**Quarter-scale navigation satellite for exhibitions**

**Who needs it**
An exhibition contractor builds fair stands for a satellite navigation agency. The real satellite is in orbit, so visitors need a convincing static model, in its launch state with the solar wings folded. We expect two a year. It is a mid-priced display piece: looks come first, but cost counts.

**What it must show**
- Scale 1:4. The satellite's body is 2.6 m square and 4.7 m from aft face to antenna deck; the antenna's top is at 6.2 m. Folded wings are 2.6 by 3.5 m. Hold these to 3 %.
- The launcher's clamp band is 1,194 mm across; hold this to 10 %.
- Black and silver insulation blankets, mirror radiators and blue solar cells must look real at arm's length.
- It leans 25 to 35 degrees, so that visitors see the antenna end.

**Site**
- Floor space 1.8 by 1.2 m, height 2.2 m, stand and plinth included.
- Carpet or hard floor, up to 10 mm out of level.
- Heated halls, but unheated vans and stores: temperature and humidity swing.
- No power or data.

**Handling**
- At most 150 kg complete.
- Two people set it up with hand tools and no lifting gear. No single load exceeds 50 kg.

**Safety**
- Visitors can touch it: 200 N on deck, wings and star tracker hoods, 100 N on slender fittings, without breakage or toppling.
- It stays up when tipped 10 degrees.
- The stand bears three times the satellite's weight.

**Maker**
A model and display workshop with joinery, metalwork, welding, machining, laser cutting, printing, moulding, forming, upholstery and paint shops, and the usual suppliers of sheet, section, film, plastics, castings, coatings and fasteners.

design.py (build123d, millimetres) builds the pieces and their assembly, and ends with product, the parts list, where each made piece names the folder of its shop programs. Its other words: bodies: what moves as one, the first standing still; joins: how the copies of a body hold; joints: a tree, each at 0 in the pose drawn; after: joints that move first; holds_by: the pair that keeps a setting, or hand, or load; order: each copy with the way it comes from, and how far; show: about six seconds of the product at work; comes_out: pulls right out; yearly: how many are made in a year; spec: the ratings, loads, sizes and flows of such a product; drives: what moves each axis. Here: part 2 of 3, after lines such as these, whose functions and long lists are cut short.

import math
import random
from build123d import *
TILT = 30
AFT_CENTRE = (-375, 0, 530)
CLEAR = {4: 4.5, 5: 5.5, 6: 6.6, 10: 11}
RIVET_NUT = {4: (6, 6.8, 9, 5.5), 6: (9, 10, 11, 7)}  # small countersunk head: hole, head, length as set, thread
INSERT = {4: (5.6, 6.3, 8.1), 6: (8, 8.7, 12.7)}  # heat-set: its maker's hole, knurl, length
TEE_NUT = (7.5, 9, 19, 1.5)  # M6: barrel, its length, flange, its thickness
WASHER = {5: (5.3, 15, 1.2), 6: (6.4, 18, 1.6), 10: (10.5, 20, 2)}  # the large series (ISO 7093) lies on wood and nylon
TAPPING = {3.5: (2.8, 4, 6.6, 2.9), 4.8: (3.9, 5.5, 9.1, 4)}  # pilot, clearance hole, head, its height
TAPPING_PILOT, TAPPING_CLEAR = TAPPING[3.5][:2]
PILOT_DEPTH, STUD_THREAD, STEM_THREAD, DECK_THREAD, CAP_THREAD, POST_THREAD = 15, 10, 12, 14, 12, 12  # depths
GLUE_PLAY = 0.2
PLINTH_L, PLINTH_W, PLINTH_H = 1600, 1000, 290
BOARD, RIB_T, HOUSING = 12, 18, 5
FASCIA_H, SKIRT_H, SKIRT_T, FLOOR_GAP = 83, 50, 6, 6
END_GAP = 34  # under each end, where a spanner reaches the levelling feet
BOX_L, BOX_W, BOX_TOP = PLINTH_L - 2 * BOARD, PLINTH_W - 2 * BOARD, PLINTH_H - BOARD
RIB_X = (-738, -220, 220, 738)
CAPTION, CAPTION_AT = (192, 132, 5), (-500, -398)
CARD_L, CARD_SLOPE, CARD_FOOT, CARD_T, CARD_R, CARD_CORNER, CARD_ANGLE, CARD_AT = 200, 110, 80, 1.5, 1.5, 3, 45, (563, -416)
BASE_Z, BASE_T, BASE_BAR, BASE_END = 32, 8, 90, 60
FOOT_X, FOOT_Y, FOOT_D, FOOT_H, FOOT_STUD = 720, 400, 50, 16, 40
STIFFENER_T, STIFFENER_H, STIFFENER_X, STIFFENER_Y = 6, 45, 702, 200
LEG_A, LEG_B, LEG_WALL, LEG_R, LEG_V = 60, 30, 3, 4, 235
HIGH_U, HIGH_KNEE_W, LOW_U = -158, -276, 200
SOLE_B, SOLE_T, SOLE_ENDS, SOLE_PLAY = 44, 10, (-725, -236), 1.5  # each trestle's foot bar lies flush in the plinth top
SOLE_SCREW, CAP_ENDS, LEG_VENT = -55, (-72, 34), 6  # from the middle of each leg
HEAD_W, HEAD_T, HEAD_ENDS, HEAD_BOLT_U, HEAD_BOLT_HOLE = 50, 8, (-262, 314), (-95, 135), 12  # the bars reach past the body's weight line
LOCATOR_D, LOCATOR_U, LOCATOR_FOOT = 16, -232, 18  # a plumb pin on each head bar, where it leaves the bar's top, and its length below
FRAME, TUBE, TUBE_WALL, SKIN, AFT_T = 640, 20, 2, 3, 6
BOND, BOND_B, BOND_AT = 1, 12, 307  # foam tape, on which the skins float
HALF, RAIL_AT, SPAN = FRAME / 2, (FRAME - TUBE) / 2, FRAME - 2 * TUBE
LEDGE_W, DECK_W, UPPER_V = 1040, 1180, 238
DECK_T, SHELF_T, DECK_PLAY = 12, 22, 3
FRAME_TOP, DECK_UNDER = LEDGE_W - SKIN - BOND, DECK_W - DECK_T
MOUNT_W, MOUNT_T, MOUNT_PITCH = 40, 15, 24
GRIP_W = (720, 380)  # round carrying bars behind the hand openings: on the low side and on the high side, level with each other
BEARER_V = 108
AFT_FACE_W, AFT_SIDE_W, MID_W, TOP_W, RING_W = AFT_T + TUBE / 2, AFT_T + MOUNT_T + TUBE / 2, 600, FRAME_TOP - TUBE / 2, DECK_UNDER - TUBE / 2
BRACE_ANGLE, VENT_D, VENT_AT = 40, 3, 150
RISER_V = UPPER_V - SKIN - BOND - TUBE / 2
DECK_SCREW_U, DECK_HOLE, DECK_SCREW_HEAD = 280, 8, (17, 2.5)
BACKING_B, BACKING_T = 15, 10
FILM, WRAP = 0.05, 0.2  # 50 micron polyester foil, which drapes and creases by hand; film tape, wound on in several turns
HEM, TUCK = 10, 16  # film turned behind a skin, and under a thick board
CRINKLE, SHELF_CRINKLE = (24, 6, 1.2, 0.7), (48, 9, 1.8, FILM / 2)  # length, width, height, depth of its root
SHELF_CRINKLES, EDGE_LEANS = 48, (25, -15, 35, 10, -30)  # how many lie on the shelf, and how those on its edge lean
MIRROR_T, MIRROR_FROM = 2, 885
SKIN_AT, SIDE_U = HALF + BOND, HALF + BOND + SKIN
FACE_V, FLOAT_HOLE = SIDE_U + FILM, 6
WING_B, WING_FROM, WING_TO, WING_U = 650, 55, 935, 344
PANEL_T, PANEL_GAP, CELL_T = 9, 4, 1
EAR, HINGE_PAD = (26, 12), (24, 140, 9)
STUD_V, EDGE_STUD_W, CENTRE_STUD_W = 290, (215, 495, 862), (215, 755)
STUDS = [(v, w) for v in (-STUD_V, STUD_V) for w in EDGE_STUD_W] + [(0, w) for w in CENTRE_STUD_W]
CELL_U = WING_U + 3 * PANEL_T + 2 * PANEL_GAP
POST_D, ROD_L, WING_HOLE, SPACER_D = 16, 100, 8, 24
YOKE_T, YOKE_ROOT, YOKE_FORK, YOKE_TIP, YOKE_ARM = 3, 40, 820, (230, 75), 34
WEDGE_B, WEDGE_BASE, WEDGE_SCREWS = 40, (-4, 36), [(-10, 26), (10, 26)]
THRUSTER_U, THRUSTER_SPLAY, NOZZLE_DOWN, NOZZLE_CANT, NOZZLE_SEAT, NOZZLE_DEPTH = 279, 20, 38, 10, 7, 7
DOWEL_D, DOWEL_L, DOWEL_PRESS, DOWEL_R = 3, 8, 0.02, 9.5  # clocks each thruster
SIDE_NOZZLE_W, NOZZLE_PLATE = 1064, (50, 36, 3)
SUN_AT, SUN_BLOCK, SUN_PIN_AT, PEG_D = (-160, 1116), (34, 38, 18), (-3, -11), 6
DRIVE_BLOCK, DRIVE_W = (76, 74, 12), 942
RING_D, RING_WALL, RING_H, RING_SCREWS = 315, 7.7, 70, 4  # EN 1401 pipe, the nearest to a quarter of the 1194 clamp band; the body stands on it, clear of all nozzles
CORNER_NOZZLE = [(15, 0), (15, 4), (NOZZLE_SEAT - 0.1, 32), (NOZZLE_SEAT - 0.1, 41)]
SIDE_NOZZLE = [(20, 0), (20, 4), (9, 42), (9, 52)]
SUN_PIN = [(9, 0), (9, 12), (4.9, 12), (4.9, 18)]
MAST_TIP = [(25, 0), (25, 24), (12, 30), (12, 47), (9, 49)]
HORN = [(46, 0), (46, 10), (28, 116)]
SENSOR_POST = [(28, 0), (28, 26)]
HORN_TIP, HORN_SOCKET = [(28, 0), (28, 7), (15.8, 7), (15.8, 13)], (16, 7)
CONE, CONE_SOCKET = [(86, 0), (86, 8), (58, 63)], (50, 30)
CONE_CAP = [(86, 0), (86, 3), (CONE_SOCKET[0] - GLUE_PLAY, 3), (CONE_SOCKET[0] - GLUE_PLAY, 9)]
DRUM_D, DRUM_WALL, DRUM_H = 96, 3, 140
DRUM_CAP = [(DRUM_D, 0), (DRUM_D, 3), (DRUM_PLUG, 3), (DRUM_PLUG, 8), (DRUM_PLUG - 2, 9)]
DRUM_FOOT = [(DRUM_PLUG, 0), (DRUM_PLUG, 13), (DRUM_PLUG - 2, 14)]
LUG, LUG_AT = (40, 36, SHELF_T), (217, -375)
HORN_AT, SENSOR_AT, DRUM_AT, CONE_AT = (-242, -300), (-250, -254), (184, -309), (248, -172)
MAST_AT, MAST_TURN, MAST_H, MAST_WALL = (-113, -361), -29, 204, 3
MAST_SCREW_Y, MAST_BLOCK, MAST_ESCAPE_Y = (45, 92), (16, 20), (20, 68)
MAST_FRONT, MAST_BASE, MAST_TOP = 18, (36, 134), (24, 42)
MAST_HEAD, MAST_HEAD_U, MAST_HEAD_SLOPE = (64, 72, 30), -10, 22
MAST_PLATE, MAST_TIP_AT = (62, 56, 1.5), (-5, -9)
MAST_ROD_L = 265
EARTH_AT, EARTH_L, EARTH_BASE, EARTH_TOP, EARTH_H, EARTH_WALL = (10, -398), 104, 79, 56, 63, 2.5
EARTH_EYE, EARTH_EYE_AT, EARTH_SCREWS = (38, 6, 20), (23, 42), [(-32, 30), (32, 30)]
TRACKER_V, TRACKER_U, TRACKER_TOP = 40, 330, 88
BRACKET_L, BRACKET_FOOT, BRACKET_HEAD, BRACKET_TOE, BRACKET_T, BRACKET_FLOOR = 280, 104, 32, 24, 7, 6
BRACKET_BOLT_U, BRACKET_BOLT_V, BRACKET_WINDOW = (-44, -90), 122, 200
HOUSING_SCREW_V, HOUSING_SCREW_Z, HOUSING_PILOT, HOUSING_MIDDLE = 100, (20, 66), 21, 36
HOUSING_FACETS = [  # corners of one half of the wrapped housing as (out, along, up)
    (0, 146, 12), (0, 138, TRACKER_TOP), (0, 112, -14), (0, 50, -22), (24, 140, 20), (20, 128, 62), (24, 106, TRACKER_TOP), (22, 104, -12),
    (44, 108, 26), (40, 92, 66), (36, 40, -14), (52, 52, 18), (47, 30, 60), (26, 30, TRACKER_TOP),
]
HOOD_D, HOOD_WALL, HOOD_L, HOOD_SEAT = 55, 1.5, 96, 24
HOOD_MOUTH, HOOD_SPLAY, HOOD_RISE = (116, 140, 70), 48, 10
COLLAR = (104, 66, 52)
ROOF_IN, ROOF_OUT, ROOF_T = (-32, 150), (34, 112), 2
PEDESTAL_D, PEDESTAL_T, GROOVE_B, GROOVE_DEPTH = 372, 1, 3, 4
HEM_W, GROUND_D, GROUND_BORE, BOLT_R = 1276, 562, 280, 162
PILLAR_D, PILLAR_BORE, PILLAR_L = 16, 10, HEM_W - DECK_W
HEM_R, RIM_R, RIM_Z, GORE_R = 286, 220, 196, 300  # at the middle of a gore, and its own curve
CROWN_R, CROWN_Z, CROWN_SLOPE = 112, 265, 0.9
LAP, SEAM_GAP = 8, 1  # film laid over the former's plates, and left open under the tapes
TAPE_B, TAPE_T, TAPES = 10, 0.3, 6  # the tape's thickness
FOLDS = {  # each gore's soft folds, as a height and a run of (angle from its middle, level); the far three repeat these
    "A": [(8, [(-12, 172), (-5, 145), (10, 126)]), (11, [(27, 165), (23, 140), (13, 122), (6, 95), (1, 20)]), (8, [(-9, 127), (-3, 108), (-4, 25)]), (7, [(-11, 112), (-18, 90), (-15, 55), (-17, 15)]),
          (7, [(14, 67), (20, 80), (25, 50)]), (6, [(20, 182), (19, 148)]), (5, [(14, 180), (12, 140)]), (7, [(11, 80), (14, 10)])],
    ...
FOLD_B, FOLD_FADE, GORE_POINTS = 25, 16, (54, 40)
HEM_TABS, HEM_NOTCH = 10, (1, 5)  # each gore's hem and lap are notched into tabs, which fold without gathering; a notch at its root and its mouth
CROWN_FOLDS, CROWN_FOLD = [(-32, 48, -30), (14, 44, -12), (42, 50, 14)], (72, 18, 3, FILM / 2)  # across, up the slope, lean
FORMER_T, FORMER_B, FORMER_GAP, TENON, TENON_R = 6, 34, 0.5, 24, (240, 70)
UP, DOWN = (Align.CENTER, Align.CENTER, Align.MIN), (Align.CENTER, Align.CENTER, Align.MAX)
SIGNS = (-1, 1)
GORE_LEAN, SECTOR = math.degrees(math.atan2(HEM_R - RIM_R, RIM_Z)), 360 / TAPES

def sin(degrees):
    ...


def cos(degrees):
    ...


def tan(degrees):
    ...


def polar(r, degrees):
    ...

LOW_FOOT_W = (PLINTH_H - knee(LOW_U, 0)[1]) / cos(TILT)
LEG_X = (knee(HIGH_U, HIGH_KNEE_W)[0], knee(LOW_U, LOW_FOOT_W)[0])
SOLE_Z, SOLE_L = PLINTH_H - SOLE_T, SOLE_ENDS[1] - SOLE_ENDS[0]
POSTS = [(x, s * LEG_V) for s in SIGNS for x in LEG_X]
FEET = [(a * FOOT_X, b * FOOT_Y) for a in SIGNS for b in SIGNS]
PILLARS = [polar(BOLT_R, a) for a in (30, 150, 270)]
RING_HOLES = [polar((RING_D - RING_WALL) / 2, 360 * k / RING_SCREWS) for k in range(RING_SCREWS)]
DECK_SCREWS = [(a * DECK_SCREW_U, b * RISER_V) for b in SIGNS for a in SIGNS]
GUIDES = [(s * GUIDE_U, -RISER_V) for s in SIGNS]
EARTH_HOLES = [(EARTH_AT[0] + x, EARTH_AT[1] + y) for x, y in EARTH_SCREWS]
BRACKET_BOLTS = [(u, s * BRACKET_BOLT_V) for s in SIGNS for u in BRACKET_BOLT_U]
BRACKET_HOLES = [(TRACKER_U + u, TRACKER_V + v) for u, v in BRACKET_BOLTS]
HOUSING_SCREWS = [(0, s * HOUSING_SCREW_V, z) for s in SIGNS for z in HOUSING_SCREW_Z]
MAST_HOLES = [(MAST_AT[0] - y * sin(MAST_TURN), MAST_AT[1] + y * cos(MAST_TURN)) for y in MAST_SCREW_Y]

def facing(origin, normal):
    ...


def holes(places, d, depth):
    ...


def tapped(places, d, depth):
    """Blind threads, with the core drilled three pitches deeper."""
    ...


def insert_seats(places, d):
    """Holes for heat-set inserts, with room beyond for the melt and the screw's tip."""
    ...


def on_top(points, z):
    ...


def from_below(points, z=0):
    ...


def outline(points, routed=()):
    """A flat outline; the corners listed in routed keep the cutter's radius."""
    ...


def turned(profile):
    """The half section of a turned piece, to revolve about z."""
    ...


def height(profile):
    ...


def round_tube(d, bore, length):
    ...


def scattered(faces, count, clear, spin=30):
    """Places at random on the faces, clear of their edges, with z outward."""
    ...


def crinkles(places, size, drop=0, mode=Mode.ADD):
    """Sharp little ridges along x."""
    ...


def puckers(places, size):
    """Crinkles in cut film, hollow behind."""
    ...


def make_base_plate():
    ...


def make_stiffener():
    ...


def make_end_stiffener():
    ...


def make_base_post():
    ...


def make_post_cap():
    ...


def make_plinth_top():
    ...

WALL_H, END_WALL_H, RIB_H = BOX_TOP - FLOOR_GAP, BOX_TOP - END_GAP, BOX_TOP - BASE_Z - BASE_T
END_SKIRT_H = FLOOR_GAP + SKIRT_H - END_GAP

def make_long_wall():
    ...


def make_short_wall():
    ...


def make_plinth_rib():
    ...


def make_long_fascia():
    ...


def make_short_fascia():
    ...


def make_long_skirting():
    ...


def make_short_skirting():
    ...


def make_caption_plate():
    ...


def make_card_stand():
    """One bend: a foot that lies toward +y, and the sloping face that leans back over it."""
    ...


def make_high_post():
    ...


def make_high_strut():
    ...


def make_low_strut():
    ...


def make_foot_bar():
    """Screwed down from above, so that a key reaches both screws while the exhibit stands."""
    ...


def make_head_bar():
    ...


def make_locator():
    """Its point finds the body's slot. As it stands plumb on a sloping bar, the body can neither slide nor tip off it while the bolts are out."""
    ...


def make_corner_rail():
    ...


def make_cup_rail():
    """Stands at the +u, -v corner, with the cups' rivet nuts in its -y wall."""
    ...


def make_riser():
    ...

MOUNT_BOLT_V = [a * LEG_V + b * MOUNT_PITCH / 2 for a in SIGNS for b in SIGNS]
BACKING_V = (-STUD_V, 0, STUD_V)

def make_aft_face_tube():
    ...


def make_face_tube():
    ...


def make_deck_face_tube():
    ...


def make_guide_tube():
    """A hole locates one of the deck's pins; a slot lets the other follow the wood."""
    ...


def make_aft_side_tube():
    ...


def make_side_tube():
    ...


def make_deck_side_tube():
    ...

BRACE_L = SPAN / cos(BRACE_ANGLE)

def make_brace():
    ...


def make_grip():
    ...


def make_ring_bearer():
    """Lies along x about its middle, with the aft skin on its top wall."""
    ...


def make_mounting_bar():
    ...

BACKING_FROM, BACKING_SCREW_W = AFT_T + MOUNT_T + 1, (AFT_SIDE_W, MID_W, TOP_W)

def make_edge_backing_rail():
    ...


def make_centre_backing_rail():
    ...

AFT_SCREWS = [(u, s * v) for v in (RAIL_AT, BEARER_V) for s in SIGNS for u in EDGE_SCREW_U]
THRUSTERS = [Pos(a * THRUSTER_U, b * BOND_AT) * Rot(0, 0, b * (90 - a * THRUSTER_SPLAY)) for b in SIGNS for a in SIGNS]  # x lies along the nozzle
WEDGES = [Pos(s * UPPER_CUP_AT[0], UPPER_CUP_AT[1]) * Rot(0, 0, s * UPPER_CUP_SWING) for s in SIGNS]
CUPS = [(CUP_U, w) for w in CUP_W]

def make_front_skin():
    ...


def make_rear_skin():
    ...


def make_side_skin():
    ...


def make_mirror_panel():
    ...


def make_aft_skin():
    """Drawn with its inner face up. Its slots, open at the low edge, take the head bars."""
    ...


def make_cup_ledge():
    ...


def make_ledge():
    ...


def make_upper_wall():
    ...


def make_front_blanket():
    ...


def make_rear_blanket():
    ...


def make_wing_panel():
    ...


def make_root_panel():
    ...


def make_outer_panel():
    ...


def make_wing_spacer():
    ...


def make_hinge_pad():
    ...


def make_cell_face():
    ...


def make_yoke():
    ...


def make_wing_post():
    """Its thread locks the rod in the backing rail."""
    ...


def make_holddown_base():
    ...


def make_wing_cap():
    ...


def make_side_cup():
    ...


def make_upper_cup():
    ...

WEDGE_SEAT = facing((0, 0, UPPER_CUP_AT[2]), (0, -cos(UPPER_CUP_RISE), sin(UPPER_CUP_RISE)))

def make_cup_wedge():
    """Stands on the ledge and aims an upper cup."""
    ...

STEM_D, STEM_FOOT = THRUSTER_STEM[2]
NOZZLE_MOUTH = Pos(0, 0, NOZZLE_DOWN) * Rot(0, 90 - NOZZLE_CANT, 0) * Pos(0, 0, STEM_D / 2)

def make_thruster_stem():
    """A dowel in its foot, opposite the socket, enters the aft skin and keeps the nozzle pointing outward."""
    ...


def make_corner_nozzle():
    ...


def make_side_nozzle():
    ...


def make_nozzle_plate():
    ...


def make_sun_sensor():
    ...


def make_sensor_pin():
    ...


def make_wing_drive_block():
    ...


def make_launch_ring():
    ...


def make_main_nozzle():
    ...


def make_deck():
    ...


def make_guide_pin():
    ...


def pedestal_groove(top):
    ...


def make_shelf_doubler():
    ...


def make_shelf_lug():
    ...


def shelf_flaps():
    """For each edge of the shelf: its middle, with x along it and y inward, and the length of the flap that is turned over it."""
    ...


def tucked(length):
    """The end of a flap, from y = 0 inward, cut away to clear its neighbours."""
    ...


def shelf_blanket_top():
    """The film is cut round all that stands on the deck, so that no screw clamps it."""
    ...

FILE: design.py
def make_shelf_blanket():
    top, drop = shelf_blanket_top(), DECK_T + SHELF_T
    flaps = [(place, length, tucked(length)) for place, length in shelf_flaps()]
    with BuildPart() as part:
        extrude(top, amount=FILM, dir=(0, 0, 1))
        for place, length, tuck in flaps:
            with Locations(place * Pos(0, 0, -drop / 2)):
                Box(length, FILM, drop + 2 * FILM, align=(Align.CENTER, Align.MAX, Align.CENTER))
            extrude(place * Pos(0, 0, -drop) * tuck, amount=-FILM)
        upper = part.faces().filter_by(Axis.Z).sort_by(SortBy.AREA)[-2:].sort_by(Axis.Z)[-1]
        edge = [place * Pos(length * ((k + 0.5) / count - 0.5), -FILM, -drop / 2) * Rot(90, 0, EDGE_LEANS[k % len(EDGE_LEANS)])
                for place, length, _ in flaps for count in [int(length / SHELF_CRINKLE[0])] for k in range(count)]
        puckers(edge + scattered([upper], SHELF_CRINKLES, SHELF_CRINKLE[0] / 2, spin=80), SHELF_CRINKLE)
    return part.part


def make_horn():
    with BuildPart() as part:
        revolve(turned(HORN), Axis.Z)
        holes([(0, 0, height(HORN))], *HORN_SOCKET)
        tapped(from_below([(0, 0)]), 5, DECK_THREAD)
    return part.part


def make_sensor_post():
    with BuildPart() as part:
        revolve(turned(SENSOR_POST), Axis.Z)
        holes([(0, 0, height(SENSOR_POST))], *HORN_SOCKET)
        tapped(from_below([(0, 0)]), 5, DECK_THREAD)
    return part.part


def make_horn_tip():
    with BuildPart() as part:
        revolve(turned(HORN_TIP), Axis.Z)
    return part.part


def make_drum():
    return round_tube(DRUM_D, DRUM_D - 2 * DRUM_WALL, DRUM_H)


def make_drum_cap():
    with BuildPart() as part:
        revolve(turned(DRUM_CAP), Axis.Z)
    return part.part


def make_drum_foot():
    with BuildPart() as part:
        revolve(turned(DRUM_FOOT), Axis.Z)
        holes(from_below([(0, 0)]), 5, height(DRUM_FOOT))
    return part.part


def make_short_cone():
    with BuildPart() as part:
        revolve(turned(CONE), Axis.Z)
        holes(from_below([(0, 0)]), *CONE_SOCKET)
        tapped([(0, 0, height(CONE))], 5, DECK_THREAD)
    return part.part


def make_cone_cap():
    with BuildPart() as part:
        revolve(turned(CONE_CAP), Axis.Z)
    return part.part


def mast_section(z, wall=0):
    """The tower's plan at level z: its front face is upright, the others taper."""
    across, deep = (a + (b - a) * z / MAST_H - 2 * wall for a, b in zip(MAST_BASE, MAST_TOP))
    with BuildSketch(Plane.XY.offset(z)) as sketch:
        with Locations((0, wall - MAST_FRONT)):
            Rectangle(across, deep, align=(Align.CENTER, Align.MIN))
    return sketch.sketch


def make_mast():
    with BuildPart() as part:
        loft([mast_section(0), mast_section(MAST_H)])
        loft([mast_section(MAST_WALL, MAST_WALL), mast_section(MAST_H - 2 * MAST_WALL, MAST_WALL)], mode=Mode.SUBTRACT)
        holes([(0, 0, MAST_H)], CLEAR[6], MAST_H)
        holes([(0, y, MAST_WALL) for y in MAST_ESCAPE_Y], 20, MAST_WALL)  # powder escapes here
        with Locations(*[(0, y) for y in MAST_SCREW_Y]):
            Box(MAST_BASE[0] - MAST_WALL, *MAST_BLOCK, align=UP)
        insert_seats(from_below([(0, y) for y in MAST_SCREW_Y]), 6)
        with Locations((0, MAST_FRONT - 2, MAST_H)):
            Cylinder(PEG_D / 2, 5, align=UP)
    return part.part


MAST_SEAT = Pos(MAST_HEAD_U, 0, MAST_HEAD[2] + MAST_HEAD[1] / 2 * tan(MAST_HEAD_SLOPE)) * Rot(MAST_HEAD_SLOPE, 0, 0) * Pos(*MAST_TIP_AT)


def make_mast_head():
    across, deep, front = MAST_HEAD
    with BuildPart() as part:
        extrude(Plane.YZ.offset(MAST_HEAD_U) * outline([(-deep / 2, 0), (deep / 2, 0), (deep / 2, front + deep * tan(MAST_HEAD_SLOPE)), (-deep / 2, front)]), amount=across / 2, both=True)
        insert_seats(from_below([(0, 0)]), 6)
        holes(from_below([polar(MAST_FRONT - 2, 90 + MAST_TURN)]), PEG_D + 2 * GLUE_PLAY, 6)
        insert_seats([MAST_SEAT], 4)
    return part.part


def make_mast_plate():
    with BuildPart() as part:
        with BuildSketch(), Locations((-MAST_TIP_AT[0], 0)):
            RectangleRounded(*MAST_PLATE[:2], 2)
        extrude(amount=MAST_PLATE[2])
        holes([(0, 0, MAST_PLATE[2])], CLEAR[4], MAST_PLATE[2])
    return part.part


def make_mast_tip():
    with BuildPart() as part:
        revolve(turned(MAST_TIP), Axis.Z)
        tapped(from_below([(0, 0)]), 4, STUD_THREAD)
    return part.part


def make_earth_sensor():
    wall = EARTH_WALL
    with BuildPart() as part:
        extrude(Plane.YZ * outline([(0, 0), (EARTH_BASE, 0), (EARTH_TOP, EARTH_H), (0, EARTH_H)]), amount=EARTH_L / 2, both=True)
        extrude(Plane.YZ * outline([(wall, 0), (EARTH_BASE - wall, 0), (EARTH_TOP - wall / 2, EARTH_H - wall), (wall, EARTH_H - wall)]), amount=EARTH_L / 2 - wall, both=True, mode=Mode.SUBTRACT)
        with Locations(*[(s * EARTH_EYE_AT[0], 0, EARTH_EYE_AT[1]) for s in SIGNS]):
            Box(*EARTH_EYE, align=(Align.CENTER, Align.MAX, Align.CENTER))
        with Locations(*EARTH_SCREWS):
            Cylinder(5, EARTH_H - wall, align=UP)
        holes(from_below(EARTH_SCREWS), TAPPING_PILOT, PILOT_DEPTH)
    return part.part


# Star tracker unit: its origin lies on the deck, in the face between bracket and housing

def make_tracker_bracket():
    """Two gussets, each bolted through the deck at heel and toe, carry the wall."""
    wall, inward = BRACKET_T, (Align.MAX, Align.CENTER, Align.MIN)
    side = [(0, 0), (0, TRACKER_TOP), (-BRACKET_HEAD, TRACKER_TOP), (-BRACKET_FOOT, BRACKET_TOE), (-BRACKET_FOOT, 0)]
    with BuildPart() as part:
        extrude(Plane.XZ * outline(side), amount=BRACKET_L / 2, both=True)
        with Locations((-wall, 0, BRACKET_FLOOR)):
            Box(BRACKET_FOOT, BRACKET_L - 2 * wall, TRACKER_TOP - BRACKET_FLOOR - wall, align=inward, mode=Mode.SUBTRACT)
        with Locations((-BRACKET_HEAD, 0, BRACKET_FLOOR)):
            Box(BRACKET_FOOT, BRACKET_L - 2 * wall, TRACKER_TOP, align=inward, mode=Mode.SUBTRACT)
        with Locations((-BRACKET_HEAD, 0, 0)):
            Box(BRACKET_FOOT, BRACKET_WINDOW, BRACKET_FLOOR, align=inward, mode=Mode.SUBTRACT)
        holes(from_below(BRACKET_BOLTS), CLEAR[6], BRACKET_FLOOR)
        holes([facing(at, (1, 0, 0)) for at in HOUSING_SCREWS], TAPPING[4.8][1], wall)
    return part.part


def hood_axis(side):
    """At the bottom of a hood's socket, looking out along the hood."""
    way = Vector(cos(HOOD_RISE) * cos(HOOD_SPLAY), side * cos(HOOD_RISE) * sin(HOOD_SPLAY), sin(HOOD_RISE))
    return facing(Vector(HOOD_MOUTH[0], side * HOOD_MOUTH[1], HOOD_MOUTH[2]) - way * HOOD_L, way)


HOUSING_CORNERS = [(x, s * y, z) for x, y, z in HOUSING_FACETS for s in SIGNS]


def tracker_shape(wrap=0):
    """The faceted body with its two collars, grown by the thickness of a wrap."""
    (wide, narrow, long), swell = COLLAR, 1 + wrap / HOUSING_MIDDLE
    with BuildPart() as part:
        ConvexPolyhedron([(swell * x, swell * y, HOUSING_MIDDLE + swell * (z - HOUSING_MIDDLE)) for x, y, z in HOUSING_CORNERS])
        with Locations(*[hood_axis(s) * Pos(0, 0, HOOD_SEAT) for s in SIGNS]):
            Cone(wide / 2 + wrap, narrow / 2 + wrap, long, align=DOWN)
        split(bisect_by=Plane.YZ, keep=Keep.TOP)
        split(bisect_by=Plane.XY.offset(TRACKER_TOP), keep=Keep.BOTTOM)
    return part.part


def make_tracker_housing():
    shape, seats = tracker_shape(), [facing(at, (-1, 0, 0)) for at in HOUSING_SCREWS]
    with BuildPart() as part:
        add(shape)
        ConvexPolyhedron([(0.6 * x, 0.92 * y, HOUSING_MIDDLE + 0.85 * (z - HOUSING_MIDDLE)) for x, y, z in HOUSING_CORNERS], mode=Mode.SUBTRACT)
        with Locations(*seats):
            Cylinder(7, HOUSING_PILOT + 5, align=DOWN)
        holes(seats, TAPPING[4.8][0], HOUSING_PILOT)
        holes([hood_axis(s) * Pos(0, 0, HOOD_SEAT) for s in SIGNS], HOOD_D + 2 * GLUE_PLAY, HOOD_SEAT)
    return part.part


def make_tracker_hood():
    return round_tube(HOOD_D, HOOD_D - 2 * HOOD_WALL, HOOD_L)


def make_tracker_roof():
    with BuildPart() as part:
        with BuildSketch() as plan:
            add(outline([(ROOF_IN[0], -ROOF_IN[1]), (ROOF_OUT[0], -ROOF_OUT[1]), ROOF_OUT, ROOF_IN]))
            fillet(plan.vertices(), 3)
        extrude(amount=ROOF_T)
    return part.part


# Antenna

PEDESTAL_H = PILLAR_L + 2 * GROOVE_DEPTH


def make_pedestal():
    return round_tube(PEDESTAL_D, PEDESTAL_D - 2 * PEDESTAL_T, PEDESTAL_H)


def make_pillar():
    return round_tube(PILLAR_D, PILLAR_BORE, PILLAR_L)


def make_ground_ring():
    """Drawn with its underside up."""
    with BuildPart() as part:
        with BuildSketch():
            Circle(GROUND_D / 2)
            Circle(GROUND_BORE / 2, mode=Mode.SUBTRACT)
            with PolarLocations(TENON_R[0], TAPES):
                SlotCenterToCenter(TENON, FORMER_T + GLUE_PLAY, mode=Mode.SUBTRACT)
        extrude(amount=DECK_T)
        pedestal_groove(DECK_T)
        holes([(u, -v, DECK_T) for u, v in PILLARS], TEE_NUT[0], DECK_T)
    return part.part


# The shroud is metallised foil, cut flat with slack and laid by hand over a plywood former: six gores, the shoulder, six facets and the crown

def gore_radius(angle, z, lift=0):
    """The plain film's inside, or a face so far outside it, at this angle from a gore's middle. A gore is part of a leaning cylinder."""
    deep, wide = (GORE_R + lift) / cos(GORE_LEAN), GORE_R + lift
    centre = HEM_R - z * tan(GORE_LEAN) - GORE_R / cos(GORE_LEAN)
    a, b = (cos(angle) / deep) ** 2 + (sin(angle) / wide) ** 2, centre * cos(angle) / deep ** 2
    return (b + math.sqrt(b * b - a * ((centre / deep) ** 2 - 1))) / a


def crown_radius(z):
    return CROWN_R + CROWN_SLOPE * (CROWN_Z - z)


GORE_HALF = SECTOR / 2 - math.degrees(SEAM_GAP / 2 / HEM_R)
RIM_PLATE_Z, CROWN_PLATE_Z, RIM_TAPE_Z = RIM_Z - FORMER_T, CROWN_Z - FORMER_T, RIM_Z - TAPE_B
FACET_LEAN = math.degrees(math.atan(CROWN_SLOPE * cos(SECTOR / 2)))
FACET = Plane((crown_radius(RIM_PLATE_Z) * cos(SECTOR / 2), 0, RIM_PLATE_Z), (0, 1, 0), (cos(FACET_LEAN), 0, sin(FACET_LEAN)))  # y runs up the slope
FACET_L, FACET_FOOT, FACET_HEAD = (CROWN_Z - RIM_PLATE_Z) / cos(FACET_LEAN), crown_radius(RIM_PLATE_Z) / 2 - SEAM_GAP, CROWN_R / 2 - SEAM_GAP


def rim_outline(inset):
    """Six arcs, so far inside the gores at the rim."""
    with BuildSketch() as sketch:
        with BuildLine():
            for k in range(TAPES):
                ThreePointArc(*(polar(gore_radius(a, RIM_Z) - inset, (k + 0.5) * SECTOR + a) for a in (-SECTOR / 2, 0, SECTOR / 2)))
        make_face()
    return sketch.face()


def make_former_rib():
    hem, rim = [(gore_radius(SECTOR / 2, z) - FORMER_GAP, z) for z in (DECK_T, RIM_PLATE_Z)]
    foot, head = [(crown_radius(z) - FORMER_GAP - FORMER_T / 2 * tan(SECTOR / 2), z) for z in (RIM_PLATE_Z, CROWN_PLATE_Z)]
    low, top = TENON_R[0] - TENON / 2, TENON_R[1] - TENON / 2
    with BuildPart() as part:
        extrude(outline([(low, 2), (low + TENON, 2), (low + TENON, DECK_T), hem, rim, foot, head,
                         (top + TENON, CROWN_PLATE_Z), (top + TENON, CROWN_Z - 1), (top, CROWN_Z - 1), (top, CROWN_PLATE_Z), (top - 8, CROWN_PLATE_Z),
                         (foot[0] - FORMER_B, foot[1] - FORMER_B), (rim[0] - FORMER_B, rim[1] - FORMER_B), (low - 8, DECK_T), (low, DECK_T)]), amount=FORMER_T)
    return part.part


def make_rim_plate():
    edge = rim_outline(0.1)
    with BuildPart() as part:
        with BuildSketch():
            add(edge)
            RegularPolygon(crown_radius(RIM_PLATE_Z) + 2 * FILM, TAPES, mode=Mode.SUBTRACT)
        extrude(amount=FORMER_T)
    return part.part


def make_crown_plate():
    with BuildPart() as part:
        with BuildSketch():
            RegularPolygon(CROWN_R - 0.1, TAPES)
            with PolarLocations(TENON_R[1], TAPES):
                Rectangle(TENON + GLUE_PLAY, FORMER_T + GLUE_PLAY, mode=Mode.SUBTRACT)
        extrude(amount=FORMER_T)
    return part.part


def fold_height(folds, angle, z):
    """How far slack film stands off the plain gore. It lies flat under the tapes and at the hem."""
    here, stand = complex(math.radians(angle) * RIM_R, z), 0
    for size, run in folds:
        points = [complex(math.radians(a) * RIM_R, level) for a, level in run]
        for _ in range(2):  # its corners are rounded
            points = [points[0], *(a + (b - a) * t for a, b in zip(points, points[1:]) for t in (0.25, 0.75)), points[-1]]
        gap = min(abs(here - a - (b - a) * min(max(((here - a) / (b - a)).real, 0), 1)) for a, b in zip(points, points[1:]))
        taper = min(0.4 + min(abs(here - points[0]), abs(here - points[-1])) / (3 * FOLD_B), 1)
        stand += size * taper * cos(90 * min(2 * gap / FOLD_B, 1)) ** 2
    free = min(math.radians(SECTOR / 2 - abs(angle)) * RIM_R - TAPE_B, RIM_TAPE_Z - TAPE_B / 2 - z, z - TAPE_B / 2)
    return stand * sin(90 * min(max(free / FOLD_FADE, 0), 1)) ** 2


def gore_wall(folds):
    """One gore's film about the x axis, of one thickness on the flanks of its folds too."""
    (across, up), step, spare = GORE_POINTS, 0.01, 7
    angles, sections = [GORE_HALF * (2 * k / across - 1) for k in range(across + 1)], []

    def point(angle, z, lift):
        stand = fold_height(folds, angle, z)
        slopes = (fold_height(folds, angle + math.degrees(step / RIM_R), z) - stand) / step, (fold_height(folds, angle, z + step) - stand) / step
        return Vector(*polar(gore_radius(angle, z, lift * math.hypot(1, *slopes)) + stand, angle), z)

    for z in (RIM_Z * k / up for k in range(-spare, up + spare + 1)):
        inner, outer = ([point(a, z, lift) for a in angles] for lift in (0, FILM))
        sides = [Edge.make_spline(points, parameters=list(range(across + 1))) for points in (inner, outer)]
        sections.append(Wire([sides[0], Edge.make_line(inner[-1], outer[-1]), sides[1], Edge.make_line(outer[0], inner[0])]))
    with BuildPart() as part:
        add(Solid.make_loft(sections))
        split(bisect_by=Plane.XY.offset(-FILM), keep=Keep.TOP)
        split(bisect_by=Plane.XY.offset(RIM_Z + FILM), keep=Keep.BOTTOM)
    return part.part


def tab_angles(notch):
    """Where each tab of a gore's hem begins and ends, with notches of that width between them."""
    pitch, gap = 2 * GORE_HALF / HEM_TABS, math.degrees(notch / 2 / HEM_R)
    return [(k * pitch - GORE_HALF + gap, (k + 1) * pitch - GORE_HALF - gap) for k in range(HEM_TABS)]


def gore(folds):
    """Its hem is tucked under the ground ring, and its head lapped on to the rim plate, tab by tab."""
    wall = gore_wall(folds)
    with BuildPart() as part:
        add(wall)
        for z, width in ((-FILM, TUCK), (RIM_Z, LAP)):
            with BuildSketch(Plane.XY.offset(z)):
                for (a, b), tip in zip(*map(tab_angles, HEM_NOTCH)):
                    root = [polar(gore_radius(angle, z + FILM / 2, FILM / 2), angle) for angle in (a, (a + b) / 2, b)]
                    with BuildLine():
                        ThreePointArc(*root)
                        Polyline(root[0], *(polar(gore_radius(angle, z) - width, angle) for angle in tip), root[-1])
                    make_face()
            extrude(amount=FILM, dir=(0, 0, 1))
    return part.part


def make_gore_a():
    return gore(FOLDS["A"])


def make_gore_b():
    return gore(FOLDS["B"])


def make_gore_c():
    return gore(FOLDS["C"])


def make_shoulder_film():
    edge = rim_outline(LAP + FILM)
    with BuildPart() as part:
        with BuildSketch():
            add(edge)
            RegularPolygon(crown_radius(RIM_Z) + 2 * FILM, TAPES, mode=Mode.SUBTRACT)
        extrude(amount=FILM)
    return part.part


def make_crown_facet():
    """Its foot is tucked under the rim plate, and its head lapped on to the crown plate."""
    foot, head, thick = FACET.origin.X, CROWN_R * cos(SECTOR / 2), FILM / cos(FACET_LEAN)
    shift, tab = FILM * tan(FACET_LEAN), FACET_FOOT - FORMER_T
    side = [(foot + shift, RIM_PLATE_Z - FILM), (foot + TUCK, RIM_PLATE_Z - FILM), (foot + TUCK, RIM_PLATE_Z), (foot + thick, RIM_PLATE_Z),
            (head + thick - shift, CROWN_Z + FILM), (head - LAP, CROWN_Z + FILM), (head - LAP, CROWN_Z), (head, CROWN_Z)]
    half = [(head - LAP, FACET_HEAD - LAP * tan(SECTOR / 2)), (foot, FACET_FOOT), (foot, tab), (foot + TUCK, tab)]
    with BuildPart() as part:
        extrude(Plane.XZ * outline(side), amount=FACET_FOOT, both=True)
        extrude(outline(half + [(x, -y) for x, y in half[::-1]]), amount=CROWN_Z + FILM, mode=Mode.INTERSECT)
        puckers([FACET.location * Pos(x, y, FILM) * Rot(0, 0, 90 + lean) for x, y, lean in CROWN_FOLDS], CROWN_FOLD)
    return part.part


def make_crown_film():
    with BuildPart() as part:
        with BuildSketch():
            RegularPolygon(CROWN_R - (LAP + FILM) / cos(SECTOR / 2), TAPES)
        extrude(amount=FILM)
    return part.part


# Bought pieces

def tape_on_gore(bottom, top):
    """A layer of tape on the gore about the x axis, from seam to seam."""
    axis = Pos(HEM_R, 0, 0) * Rot(0, -GORE_LEAN, 0) * Pos(-GORE_R, 0, 0)
    with BuildPart() as part:
        with Locations(axis):
            Cylinder(GORE_R + FILM + TAPE_T, 4 * RIM_Z)
            Cylinder(GORE_R + FILM, 4 * RIM_Z, mode=Mode.SUBTRACT)
        extrude(Pos(0, 0, bottom) * outline([(0, 0), *(polar(2 * HEM_R, s * SECTOR / 2) for s in SIGNS)]), amount=top - bottom, mode=Mode.INTERSECT)
    return part.part


def make_rim_tape():
    stretch = tape_on_gore(RIM_TAPE_Z, RIM_Z)
    with BuildPart() as part:
        add([Rot(0, 0, (k + 0.5) * SECTOR) * stretch for k in range(TAPES)])
    return part.part


def make_ridge_tape():
    """Covers the seam between two gores, from the hem to the rim tape."""
    stretch = tape_on_gore(0, RIM_TAPE_Z - FILM)
    with BuildPart() as part:
        add([Rot(0, 0, s * SECTOR / 2) * stretch for s in SIGNS])
        Box(4 * HEM_R, TAPE_B, 2 * RIM_Z, mode=Mode.INTERSECT)
    return part.part


def make_crown_tape():
    """Runs across the shoulder and up the seam between two facets."""
    rim = gore_radius(SECTOR / 2, RIM_Z)
    with BuildPart() as part:
        for lift, mode in ((FILM + TAPE_T, Mode.ADD), (FILM, Mode.SUBTRACT)):
            for z in (RIM_PLATE_Z, CROWN_Z):
                with BuildSketch(Plane.XY.offset(z)):
                    RegularPolygon(crown_radius(z) + lift / cos(FACET_LEAN) / cos(SECTOR / 2), TAPES)
            loft(ruled=True, mode=mode)
            Cylinder(rim, RIM_Z + lift, align=UP, mode=mode)
        Box(rim, TAPE_B, CROWN_Z, align=(Align.MIN, Align.CENTER, Align.MIN), mode=Mode.INTERSECT)
    return part.part


def wrapped(core, outside, count):
    """Film wound on by hand: what lies between core and outside, crinkled where it shows."""
    sides = [face for face in outside.faces() if face.normal_at().Z < 0.99 and core.distance_to(face.center()) > WRAP / 4]
    places = scattered(sides, count, CRINKLE[0] / 2)
    with BuildPart() as part:
        add(outside)
        crinkles(places, CRINKLE)
        add(core, mode=Mode.SUBTRACT)
    return part.part


def round_wrap(profile, count):
    core, outside = (Solid.revolve(turned([(d + 2 * lift, z) for d, z in profile]), 360, Axis.Z) for lift in (0, WRAP))
    return wrapped(core, outside, count)


def bonding_tape(runs, pierced=()):
    """Strips of tape, butted where they meet; each run goes from point to point."""
    with BuildPart() as part:
        with BuildSketch():
            for (x0, y0), (x1, y1) in runs:
                with Locations(((x0 + x1) / 2, (y0 + y1) / 2)):
                    Rectangle(abs(x1 - x0) + BOND_B, abs(y1 - y0) + BOND_B)
        extrude(amount=BOND)
        if pierced:
            holes(on_top(pierced, BOND), FLOAT_HOLE, BOND)
    return part.part


def ladder_runs(half, low, high, rungs):
    return [((s * half, low), (s * half, high)) for s in SIGNS] + [((-half, y), (half, y)) for y in rungs]


FACE_RUNGS = (AFT_FACE_W + RAIL_AT - BOND_AT, MID_W, TOP_W - RAIL_AT + BOND_AT)
FACE_RUNS = ladder_runs(BOND_AT, FACE_RUNGS[0], FACE_RUNGS[-1], FACE_RUNGS)
SIDE_RUNS = ladder_runs(BOND_AT, AFT_FACE_W, TOP_W, (AFT_SIDE_W, MID_W, TOP_W)) + ladder_runs(RISER_V, TOP_W, RING_W, [RING_W])
WALL_RUNS = ladder_runs(RAIL_AT, LEDGE_W + BOND_B / 2, RING_W, [RING_W])
LEDGE_RUNS = ladder_runs(RAIL_AT, -RAIL_AT, -UPPER_V - BOND_B / 2, [-RAIL_AT])


def cap_screw(d, length):
    with BuildPart() as part:
        Cylinder(d / 2, length, align=DOWN)
        Cylinder({4: 7, 5: 8.5, 6: 10}[d] / 2, d, align=UP)
        with BuildSketch(Plane.XY.offset(d)):
            RegularPolygon((d - 1) / 2, 6, major_radius=False)
        extrude(amount=-0.55 * d, mode=Mode.SUBTRACT)
    return part.part


def sunk_screw(d, length):
    with BuildPart() as part:
        revolve(turned([(d, -length), (d, -0.62 * d), (2.24 * d, 0)]), Axis.Z)
        with BuildSketch():
            RegularPolygon(d / 3, 6, major_radius=False)
        extrude(amount=-0.44 * d, mode=Mode.SUBTRACT)
    return part.part


def button_screw(length):
    with BuildPart() as part:
        revolve(turned([(4, -length), (4, 0), (7.6, 0), (7.6, 0.3), (6.9, 0.9), (3.1, 2.2)]), Axis.Z)
        with BuildSketch(Plane.XY.offset(2.2)):
            RegularPolygon(1.25, 6, major_radius=False)
        extrude(amount=-1.3, mode=Mode.SUBTRACT)
    return part.part


def connector_bolt(length):
    head, thickness = DECK_SCREW_HEAD
    with BuildPart() as part:
        revolve(turned([(6, -length), (6, 0), (head, 0), (head, thickness - 1), (head - 3, thickness)]), Axis.Z)
        with BuildSketch(Plane.XY.offset(thickness)):
            RegularPolygon(2, 6, major_radius=False)
        extrude(amount=-3, mode=Mode.SUBTRACT)
    return part.part


def hex_bolt(length):
    with BuildPart() as part:
        with BuildSketch():
            RegularPolygon(8, 6, major_radius=False)
        extrude(amount=6.4)
        Cylinder(5, length, align=DOWN)
    return part.part


def nut(d, flats, thickness):
    with BuildPart() as part:
        with BuildSketch():
            RegularPolygon(flats / 2, 6, major_radius=False)
            Circle(d / 2, mode=Mode.SUBTRACT)
        extrude(amount=thickness)
    return part.part


def make_locking_nut():
    body = nut(6, 10, 5.2)
    with BuildPart() as part:
        add(body)
        revolve(turned([(9.4, 5.2), (8, 7)]), Axis.Z)
        holes([(0, 0, 7)], 6, 7)
    return part.part


def make_tee_nut():
    """Without the four prongs that it drives into the wood"""
    barrel, length, flange, thickness = TEE_NUT
    with BuildPart() as part:
        revolve(turned([(barrel, -length), (barrel, 0), (flange, 0), (flange, thickness)]), Axis.Z)
        holes([(0, 0, thickness)], 6, length + thickness)
    return part.part


def washer(d):
    bore, outside, thickness = WASHER[d]
    return round_tube(outside, bore, thickness)


def rod(d, length):
    with BuildPart() as part:
        Cylinder(d / 2, length, align=DOWN)
    return part.part


def tapping_screw(d, length):
    head, thickness = TAPPING[d][2:]
    with BuildPart() as part:
        revolve(turned([(0.2 * d, -length), (d, 0.8 * d - length), (d, 0), (head, 0), (head, 0.58 * thickness), (0.67 * head, thickness)]), Axis.Z)
    return part.part


def insert(d):
    """Drawn to its seat, without the knurl that stands 0.35 higher and melts into the wall"""
    seat, _, length = INSERT[d]
    with BuildPart() as part:
        Cylinder(seat / 2, length, align=DOWN)
        holes([(0, 0, 0)], d, length)
    return part.part


def rivet_nut(d):
    """As set, but without the bulge that grips behind the wall"""
    body, head, length, thread = RIVET_NUT[d]
    with BuildPart() as part:
        revolve(turned([(body, -length), (body, (body - head) / 2), (head, 0)]), Axis.Z)
        holes([(0, 0, 0)], d, length)
        holes([(0, 0, 0)], d + 0.3, length - thread)
    return part.part


def make_dowel():
    with BuildPart() as part:
        Cylinder(DOWEL_D / 2, DOWEL_L, align=UP)
        chamfer(part.edges().filter_by(GeomType.CIRCLE), 0.3)
    return part.part


def make_levelling_foot():
    with BuildPart() as part:
        revolve(turned([(FOOT_D, 0), (FOOT_D, 5), (20, FOOT_H - 7), (10, FOOT_H - 7), (10, FOOT_H + FOOT_STUD)]), Axis.Z)
        with BuildSketch(Plane.XY.offset(FOOT_H)):
            RegularPolygon(8, 6, major_radius=False)
        extrude(amount=-7)
    return part.part


# Places

SAT = Location(AFT_CENTRE, (0, TILT, 0))
SIDES = [SAT, SAT * Rot(0, 0, 180)]  # the low wing and the front; the high wing and the rear, which repeat them
DECK = SAT * Pos(0, 0, DECK_W)
FLIP = Rot(180, 0, 0)
TRACKER = DECK * Pos(TRACKER_U, TRACKER_V, 0)
HOODS = [TRACKER * hood_axis(s) for s in SIGNS]
MAST_HEAD_PLACE = DECK * Pos(*MAST_AT, MAST_H)
ANTENNA = SAT * Pos(0, 0, HEM_W)
RIDGES = [ANTENNA * Rot(0, 0, k * SECTOR) for k in range(TAPES)]
GORES = [place * Rot(0, 0, SECTOR / 2) for place in RIDGES]
WEDGE_PLACES = [SAT * Pos(0, 0, LEDGE_W) * place for place in WEDGES]
CUP_SEATS = [place * WEDGE_SEAT for place in WEDGE_PLACES]
STEMS = [SAT * place * FLIP for place in THRUSTERS]
NOZZLES = [stem * NOZZLE_MOUTH for stem in STEMS]
SHELF_UNDER = -DECK_T - SHELF_T


def on_side(side, u, v=0, w=0):
    """A place on a wing side, with z pointing out."""
    return side * Plane.YZ.offset(u).location * Pos(v, w)


def on_face(side, v, u=0, w=0):
    """A place on a blanketed face, with z pointing out."""
    return side * Plane.XZ.offset(v).location * Pos(u, w)


def on_aft(u=0, v=0, w=0):
    return SAT * Pos(u, v, w) * FLIP


def under_deck(point, depth):
    """Under the deck, with z pointing down."""
    return DECK * Pos(*point, depth) * FLIP


def round_plinth(turn, half, length, thickness, z):
    """A mitred trim board on the box's side that is turned so far from the front."""
    return Rot(0, 0, turn) * Plane(origin=(-(length + thickness) / 2, -half - thickness / 2, z), x_dir=(0, -1, 0), z_dir=(1, 0, 0)).location

def way(place, x=0, y=0, z=1):
    """A direction of that place, in the product's frame."""
    return [round(c, 6) for c in (place * Pos(x, y, z)).position - place.position]


if __name__ == "__main__":
    def each(piece, places):
        return [place * piece for place in places]

    def on_washers(places, d):
        return [place * Pos(0, 0, WASHER[d][2]) for place in places]

    mount_screws = [SAT * Pos(s * RAIL_AT, v, AFT_T + MOUNT_T + TUBE_WALL) for s in SIGNS for v in MOUNT_BOLT_V]
    head_bolts = [on_aft(u, s * LEG_V, AFT_T - HEAD_T) for s in SIGNS for u in HEAD_BOLT_U]
    wing_rods = [on_side(side, HALF - TUBE, *stud) for side in SIDES for stud in STUDS]
    cup_nuts = [on_face(SAT, HALF, *at) for at in CUPS]
    small_inserts = [*CUP_SEATS, MAST_HEAD_PLACE * MAST_SEAT]
    shelf_screws, cone_screw = [under_deck(p, SHELF_UNDER) for p in (HORN_AT, SENSOR_AT, DRUM_AT)], [under_deck(CONE_AT, -DECK_T)]
    housing_screws = [TRACKER * Pos(-BRACKET_T, 0) * facing(at, (-1, 0, 0)) for at in HOUSING_SCREWS]
    bracket_bolts, mast_screws = [DECK * Pos(*p, BRACKET_FLOOR) for p in BRACKET_HOLES], [under_deck(p, SHELF_UNDER) for p in MAST_HOLES]
    deck_nuts, pillar_screws = [under_deck(p, -DECK_T) for p in BRACKET_HOLES] + [under_deck(MAST_AT, SHELF_UNDER)], [under_deck(p, -DECK_T) for p in PILLARS]
    cone = DECK * Pos(*CONE_AT, height(CONE)) * FLIP
    side_tube, backing_u, panel_pitch = Rot(0, 0, 90) * Pos(0, -RAIL_AT), HALF - TUBE - BACKING_T, PANEL_T + PANEL_GAP

    assembly = Compound(children=[
        Pos(0, 0, BASE_Z) * make_base_plate(),  # Base plate-1
        *each(make_stiffener(), [Pos(0, s * STIFFENER_Y, BASE_Z + BASE_T) for s in SIGNS]),  # Stiffener
        *each(make_end_stiffener(), [Pos(s * STIFFENER_X, 0, BASE_Z + BASE_T) for s in SIGNS]),  # End stiffener
        *each(make_base_post(), [Pos(x, y, BASE_Z + BASE_T) for x, y in POSTS]),  # Base post
        *each(make_post_cap(), [Pos(x, y, SOLE_Z - SOLE_T) for x, y in POSTS]),  # Post cap
        *each(make_levelling_foot(), [Pos(x, y, 0) for x, y in FEET]),  # Levelling foot
        *each(nut(10, 16, 8.4), [Pos(x, y, BASE_Z) * FLIP for x, y in FEET]),  # Lock nut
        *each(make_long_wall(), [Rot(0, 0, a) * Pos(0, BOX_W / 2, FLOOR_GAP + WALL_H / 2) * Rot(90, 0, 0) for a in (0, 180)]),  # Long wall
        *each(make_short_wall(), [Rot(0, 0, a) * Pos(0, BOX_L / 2, END_GAP + END_WALL_H / 2) * Rot(90, 0, 0) for a in (90, 270)]),  # Short wall
        *each(make_plinth_rib(), [Pos(x - RIB_T / 2, 0, BASE_Z + BASE_T) * Plane.YZ.location for x in RIB_X]),  # Plinth rib
        Pos(0, 0, BOX_TOP) * make_plinth_top(),  # Plinth top-1
        *each(make_long_fascia(), [round_plinth(a, BOX_W / 2, BOX_L, BOARD, PLINTH_H - FASCIA_H / 2) for a in (0, 180)]),  # Long fascia
        *each(make_short_fascia(), [round_plinth(a, BOX_L / 2, BOX_W, BOARD, PLINTH_H - FASCIA_H / 2) for a in (90, 270)]),  # Short fascia
        *each(make_long_skirting(), [round_plinth(a, BOX_W / 2, BOX_L, SKIRT_T, FLOOR_GAP + SKIRT_H / 2) for a in (0, 180)]),  # Long skirting
        *each(make_short_skirting(), [round_plinth(a, BOX_L / 2, BOX_W, SKIRT_T, END_GAP + END_SKIRT_H / 2) for a in (90, 270)]),  # Short skirting
        Pos(*CAPTION_AT, PLINTH_H) * make_caption_plate(),  # Caption plate-1
        Pos(*CARD_AT, PLINTH_H) * make_card_stand(),  # Card stand-1

        *each(make_foot_bar(), [Pos(0, s * LEG_V, SOLE_Z) for s in SIGNS]),  # Foot bar
        *each(make_high_post(), [Pos(LEG_X[0], s * LEG_V, PLINTH_H) for s in SIGNS]),  # High post
        *each(make_high_strut(), [SAT * Pos(HIGH_U, s * LEG_V, HIGH_KNEE_W) for s in SIGNS]),  # High strut
        *each(make_low_strut(), [SAT * Pos(LOW_U, s * LEG_V, LOW_FOOT_W) for s in SIGNS]),  # Low strut
        *each(make_head_bar(), [SAT * Pos(0, s * LEG_V, AFT_T - HEAD_T) for s in SIGNS]),  # Head bar
        *each(make_locator(), [SAT * Pos(LOCATOR_U, s * LEG_V, AFT_T) * Rot(0, -TILT, 0) * Pos(0, 0, -LOCATOR_FOOT) for s in SIGNS]),  # Locator
        *each(sunk_screw(10, 25), [Pos(x + SOLE_SCREW, y, PLINTH_H - 0.05) for x, y in POSTS]),  # Foot screw
        *each(washer(10), head_bolts),  # Washer M10
        *each(hex_bolt(25), on_washers(head_bolts, 10)),  # Stand bolt

        SAT * Pos(RAIL_AT, -RAIL_AT, AFT_T) * make_cup_rail(),  # Cup rail-1
        *each(make_corner_rail(), [SAT * Rot(0, 0, a) * Pos(RAIL_AT, -RAIL_AT, AFT_T) for a in (270, 180, 90)]),  # Corner rail
        *each(make_aft_face_tube(), [side * Pos(0, -RAIL_AT, AFT_FACE_W) * Rot(0, 180, 0) for side in SIDES]),  # Aft face tube
        *each(make_face_tube(), [side * Pos(0, -RAIL_AT, w) for w in (MID_W, TOP_W) for side in SIDES]),  # Face tube
        *each(make_aft_side_tube(), [side * Pos(0, 0, AFT_SIDE_W) * side_tube for side in SIDES]),  # Aft side tube
        *each(make_side_tube(), [side * Pos(0, 0, w) * side_tube for w in (MID_W, TOP_W) for side in SIDES]),  # Side tube
        *each(make_brace(), [SAT * Pos(0, s * RAIL_AT, (AFT_FACE_W + MID_W) / 2) * Rot(0, BRACE_ANGLE - 90, 0) * Pos(0, 0, -BRACE_L / 2) for s in SIGNS]),  # Brace
        *each(make_grip(), [side * Pos(RAIL_AT, SPAN / 2, w) * Rot(90, 0, 0) * Rot(0, 0, 180) for side, w in zip(SIDES, GRIP_W)]),  # Grip
        *each(make_ring_bearer(), [on_aft(0, s * BEARER_V, AFT_T + MOUNT_T / 2) for s in SIGNS]),  # Ring bearer
        *each(make_riser(), [side * Pos(RAIL_AT, s * RISER_V, FRAME_TOP) for side in SIDES for s in SIGNS]),  # Riser
        *each(make_deck_side_tube(), [side * Pos(0, 0, RING_W) * side_tube for side in SIDES]),  # Deck side tube
        SAT * Pos(0, -RISER_V, RING_W) * make_guide_tube(),  # Guide tube-1
        SIDES[1] * Pos(0, -RISER_V, RING_W) * make_deck_face_tube(),  # Deck face tube-1
        *each(make_mounting_bar(), [SAT * Pos(0, s * LEG_V, AFT_T) for s in SIGNS]),  # Mounting bar
        *each(cap_screw(6, 16), mount_screws),  # Frame screw
        *each(rivet_nut(4), cup_nuts + [on_aft(u, v, AFT_T) for u, v in AFT_SCREWS]),  # Rivet nut M4
        *each(rivet_nut(6), [SAT * Pos(u, v, DECK_UNDER) for u, v in DECK_SCREWS]),  # Rivet nut M6
        *each(make_edge_backing_rail(), [on_side(side, backing_u, s * STUD_V, BACKING_FROM) for side in SIDES for s in SIGNS]),  # Edge backing rail
        *each(make_centre_backing_rail(), [on_side(side, backing_u, 0, BACKING_FROM) for side in SIDES]),  # Centre backing rail
        *each(cap_screw(4, 10), [on_side(side, HALF - TUBE + TUBE_WALL, v, w) for side in SIDES for v in BACKING_V for w in BACKING_SCREW_W]),  # Rail screw

        SAT * make_aft_skin(),  # Aft skin-1
        *each(button_screw(16), [on_aft(u, v) for u, v in AFT_SCREWS]),  # Skin screw
        SAT * Pos(0, 0, -RING_H) * make_launch_ring(),  # Launch ring-1
        on_aft() * make_main_nozzle(),  # Main nozzle-1
        *each(tapping_screw(3.5, 16), [SAT * Pos(u, v, AFT_T) for u, v in [*RING_HOLES, (0, 0)]] + [place * Pos(x, y, -SKIN) * FLIP for place in WEDGE_PLACES for x, y in WEDGE_SCREWS]),  # Fitting screw
        *each(bonding_tape(SIDE_RUNS), [on_side(side, HALF) for side in SIDES]),  # Side foam tape
        on_face(SAT, HALF) * bonding_tape(FACE_RUNS, CUPS),  # Front foam tape-1
        on_face(SIDES[1], HALF) * bonding_tape(FACE_RUNS),  # Rear foam tape-1
        *each(bonding_tape(WALL_RUNS), [on_face(side, RISER_V + TUBE / 2) for side in SIDES]),  # Wall foam tape
        *each(bonding_tape(LEDGE_RUNS), [side * Pos(0, 0, FRAME_TOP) for side in SIDES]),  # Ledge foam tape
        *each(make_side_skin(), [on_side(side, SKIN_AT) for side in SIDES]),  # Side skin
        on_face(SAT, SKIN_AT) * make_front_skin(),  # Front skin-1
        on_face(SIDES[1], SKIN_AT) * make_rear_skin(),  # Rear skin-1
        *each(make_upper_wall(), [on_face(side, UPPER_V - SKIN) for side in SIDES]),  # Upper wall
        SAT * Pos(0, 0, LEDGE_W - SKIN) * make_cup_ledge(),  # Cup ledge-1
        SIDES[1] * Pos(0, 0, LEDGE_W - SKIN) * make_ledge(),  # Ledge-1
        on_face(SAT, SIDE_U) * make_front_blanket(),  # Front blanket-1
        on_face(SIDES[1], SIDE_U) * make_rear_blanket(),  # Rear blanket-1
        *each(make_mirror_panel(), [on_side(side, SIDE_U) for side in SIDES]),  # Mirror panel
        *each(make_holddown_base(), [on_side(side, SIDE_U, *stud) for side in SIDES for stud in STUDS]),  # Holddown base

        *each(rod(5, ROD_L), [place * Pos(0, 0, ROD_L - BACKING_T) for place in wing_rods]),  # Wing rod
        *each(make_wing_post(), wing_rods),  # Wing post
        *each(make_yoke(), [on_side(side, WING_U - YOKE_T) for side in SIDES]),  # Yoke
        *each(make_hinge_pad(), [on_side(side, WING_U - HINGE_PAD[2], s * (WING_B - HINGE_PAD[0]) / 2, WING_TO - HINGE_PAD[1] / 2) for side in SIDES for s in SIGNS]),  # Hinge pad
        *each(make_root_panel(), [on_side(side, WING_U) for side in SIDES]),  # Root panel
        *each(make_wing_spacer(), [on_side(side, WING_U + PANEL_T + k * panel_pitch, *stud) for side in SIDES for k in (0, 1) for stud in STUDS]),  # Wing spacer
        *each(make_wing_panel(), [on_side(side, WING_U + panel_pitch) for side in SIDES]),  # Wing panel
        *each(make_outer_panel(), [on_side(side, WING_U + 2 * panel_pitch) for side in SIDES]),  # Outer panel
        *each(make_cell_face(), [on_side(side, CELL_U) for side in SIDES]),  # Cell face
        *each(make_wing_cap(), [on_side(side, CELL_U + CELL_T, *stud) for side in SIDES for stud in STUDS]),  # Wing cap

        *each(make_side_cup(), [on_face(SAT, FACE_V, *at) for at in CUPS]),  # Side cup
        *each(rod(4, 22), [place * Pos(0, 0, 22 - RIVET_NUT[4][2]) for place in cup_nuts]),  # Stud
        *each(make_cup_wedge(), WEDGE_PLACES),  # Cup wedge
        *each(make_upper_cup(), CUP_SEATS),  # Upper cup
        *each(rod(4, 16), [place * Pos(0, 0, 8) for place in small_inserts]),  # Short stud
        *each(insert(4), small_inserts),  # Insert M4
        *each(make_thruster_stem(), STEMS),  # Thruster stem
        *each(make_dowel(), [place * Pos(-DOWEL_R, 0, STEM_FOOT - DOWEL_L) for place in STEMS]),  # Dowel
        *each(sunk_screw(4, 16), [SAT * place * Pos(0, 0, AFT_T - 0.02) for place in THRUSTERS]),  # Thruster screw
        *each(make_corner_nozzle(), [place * Pos(0, 0, height(CORNER_NOZZLE) - NOZZLE_DEPTH) * FLIP for place in NOZZLES]),  # Corner nozzle
        *each(make_nozzle_plate(), [on_side(side, u, 0, SIDE_NOZZLE_W) for u in (SIDE_U + MIRROR_T, SKIN_AT - NOZZLE_PLATE[2]) for side in SIDES]),  # Nozzle plate
        *each(make_side_nozzle(), [on_side(side, SIDE_U + MIRROR_T + NOZZLE_PLATE[2] + height(SIDE_NOZZLE), 0, SIDE_NOZZLE_W) * FLIP for side in SIDES]),  # Side nozzle
        *each(cap_screw(4, 20), [on_side(side, SKIN_AT - NOZZLE_PLATE[2], 0, SIDE_NOZZLE_W) * FLIP for side in SIDES]),  # Nozzle screw
        *each(make_sun_sensor(), [on_side(side, SIDE_U + MIRROR_T, *SUN_AT) for side in SIDES]),  # Sun sensor
        *each(make_sensor_pin(), [on_side(side, SIDE_U + MIRROR_T + SUN_BLOCK[2] + SUN_PIN[1][1], *SUN_AT) * Pos(*SUN_PIN_AT) * FLIP for side in SIDES]),  # Sensor pin
        *each(make_wing_drive_block(), [on_side(side, SIDE_U + MIRROR_T, 0, DRIVE_W) for side in SIDES]),  # Wing drive block

        DECK * Pos(0, 0, -DECK_T) * make_deck(),  # Deck-1
        DECK * Pos(0, 0, SHELF_UNDER) * make_shelf_doubler(),  # Shelf doubler-1
        under_deck(LUG_AT, SHELF_UNDER) * make_shelf_lug(),  # Shelf lug-1
        *each(make_guide_pin(), [under_deck(p, 0) for p in GUIDES]),  # Guide pin
        DECK * make_shelf_blanket(),  # Shelf blanket-1
        *each(connector_bolt(25), [DECK * Pos(*p) for p in DECK_SCREWS]),  # Deck screw
        DECK * Pos(*HORN_AT) * make_horn(),  # Horn-1
        DECK * Pos(*HORN_AT) * round_wrap(HORN, 18),  # Horn wrap-1
        DECK * Pos(*SENSOR_AT) * make_sensor_post(),  # Sensor post-1
        *each(make_horn_tip(), [DECK * Pos(*at, height(body) + HORN_TIP[1][1]) * FLIP for at, body in ((HORN_AT, HORN), (SENSOR_AT, SENSOR_POST))]),  # Horn tip
        DECK * Pos(*DRUM_AT) * make_drum(),  # Drum-1
        DECK * Pos(*DRUM_AT) * round_wrap([(DRUM_D, 0), (DRUM_D, DRUM_H)], 70),  # Drum wrap-1
        DECK * Pos(*DRUM_AT) * make_drum_foot(),  # Drum foot-1
        DECK * Pos(*DRUM_AT, DRUM_H + DRUM_CAP[1][1]) * FLIP * make_drum_cap(),  # Drum cap-1
        cone * make_short_cone(),  # Short cone-1
        cone * round_wrap(CONE, 20),  # Cone wrap-1
        cone * Pos(0, 0, -CONE_CAP[1][1]) * make_cone_cap(),  # Cone cap-1
        *each(washer(5), shelf_screws + cone_screw + housing_screws),  # Washer M5
        *each(cap_screw(5, 45), on_washers(shelf_screws, 5)),  # Shelf screw
        *each(cap_screw(5, 25), on_washers(cone_screw, 5)),  # Cone screw
        DECK * Pos(*EARTH_AT) * make_earth_sensor(),  # Earth sensor-1
        *each(tapping_screw(3.5, 45), [under_deck(p, SHELF_UNDER) for p in EARTH_HOLES]),  # Sensor screw
        DECK * Pos(*MAST_AT) * Rot(0, 0, MAST_TURN) * make_mast(),  # Mast-1
        MAST_HEAD_PLACE * make_mast_head(),  # Mast head-1
        *each(insert(6), [MAST_HEAD_PLACE * FLIP, *(under_deck(p, 0) for p in MAST_HOLES)]),  # Insert M6
        MAST_HEAD_PLACE * Pos(0, 0, INSERT[6][2]) * rod(6, MAST_ROD_L),  # Mast rod-1
        *each(cap_screw(6, 50), on_washers(mast_screws, 6)),  # Mast screw
        MAST_HEAD_PLACE * MAST_SEAT * make_mast_plate(),  # Mast plate-1
        MAST_HEAD_PLACE * MAST_SEAT * Pos(0, 0, MAST_PLATE[2]) * make_mast_tip(),  # Mast tip-1
        TRACKER * make_tracker_bracket(),  # Tracker bracket-1
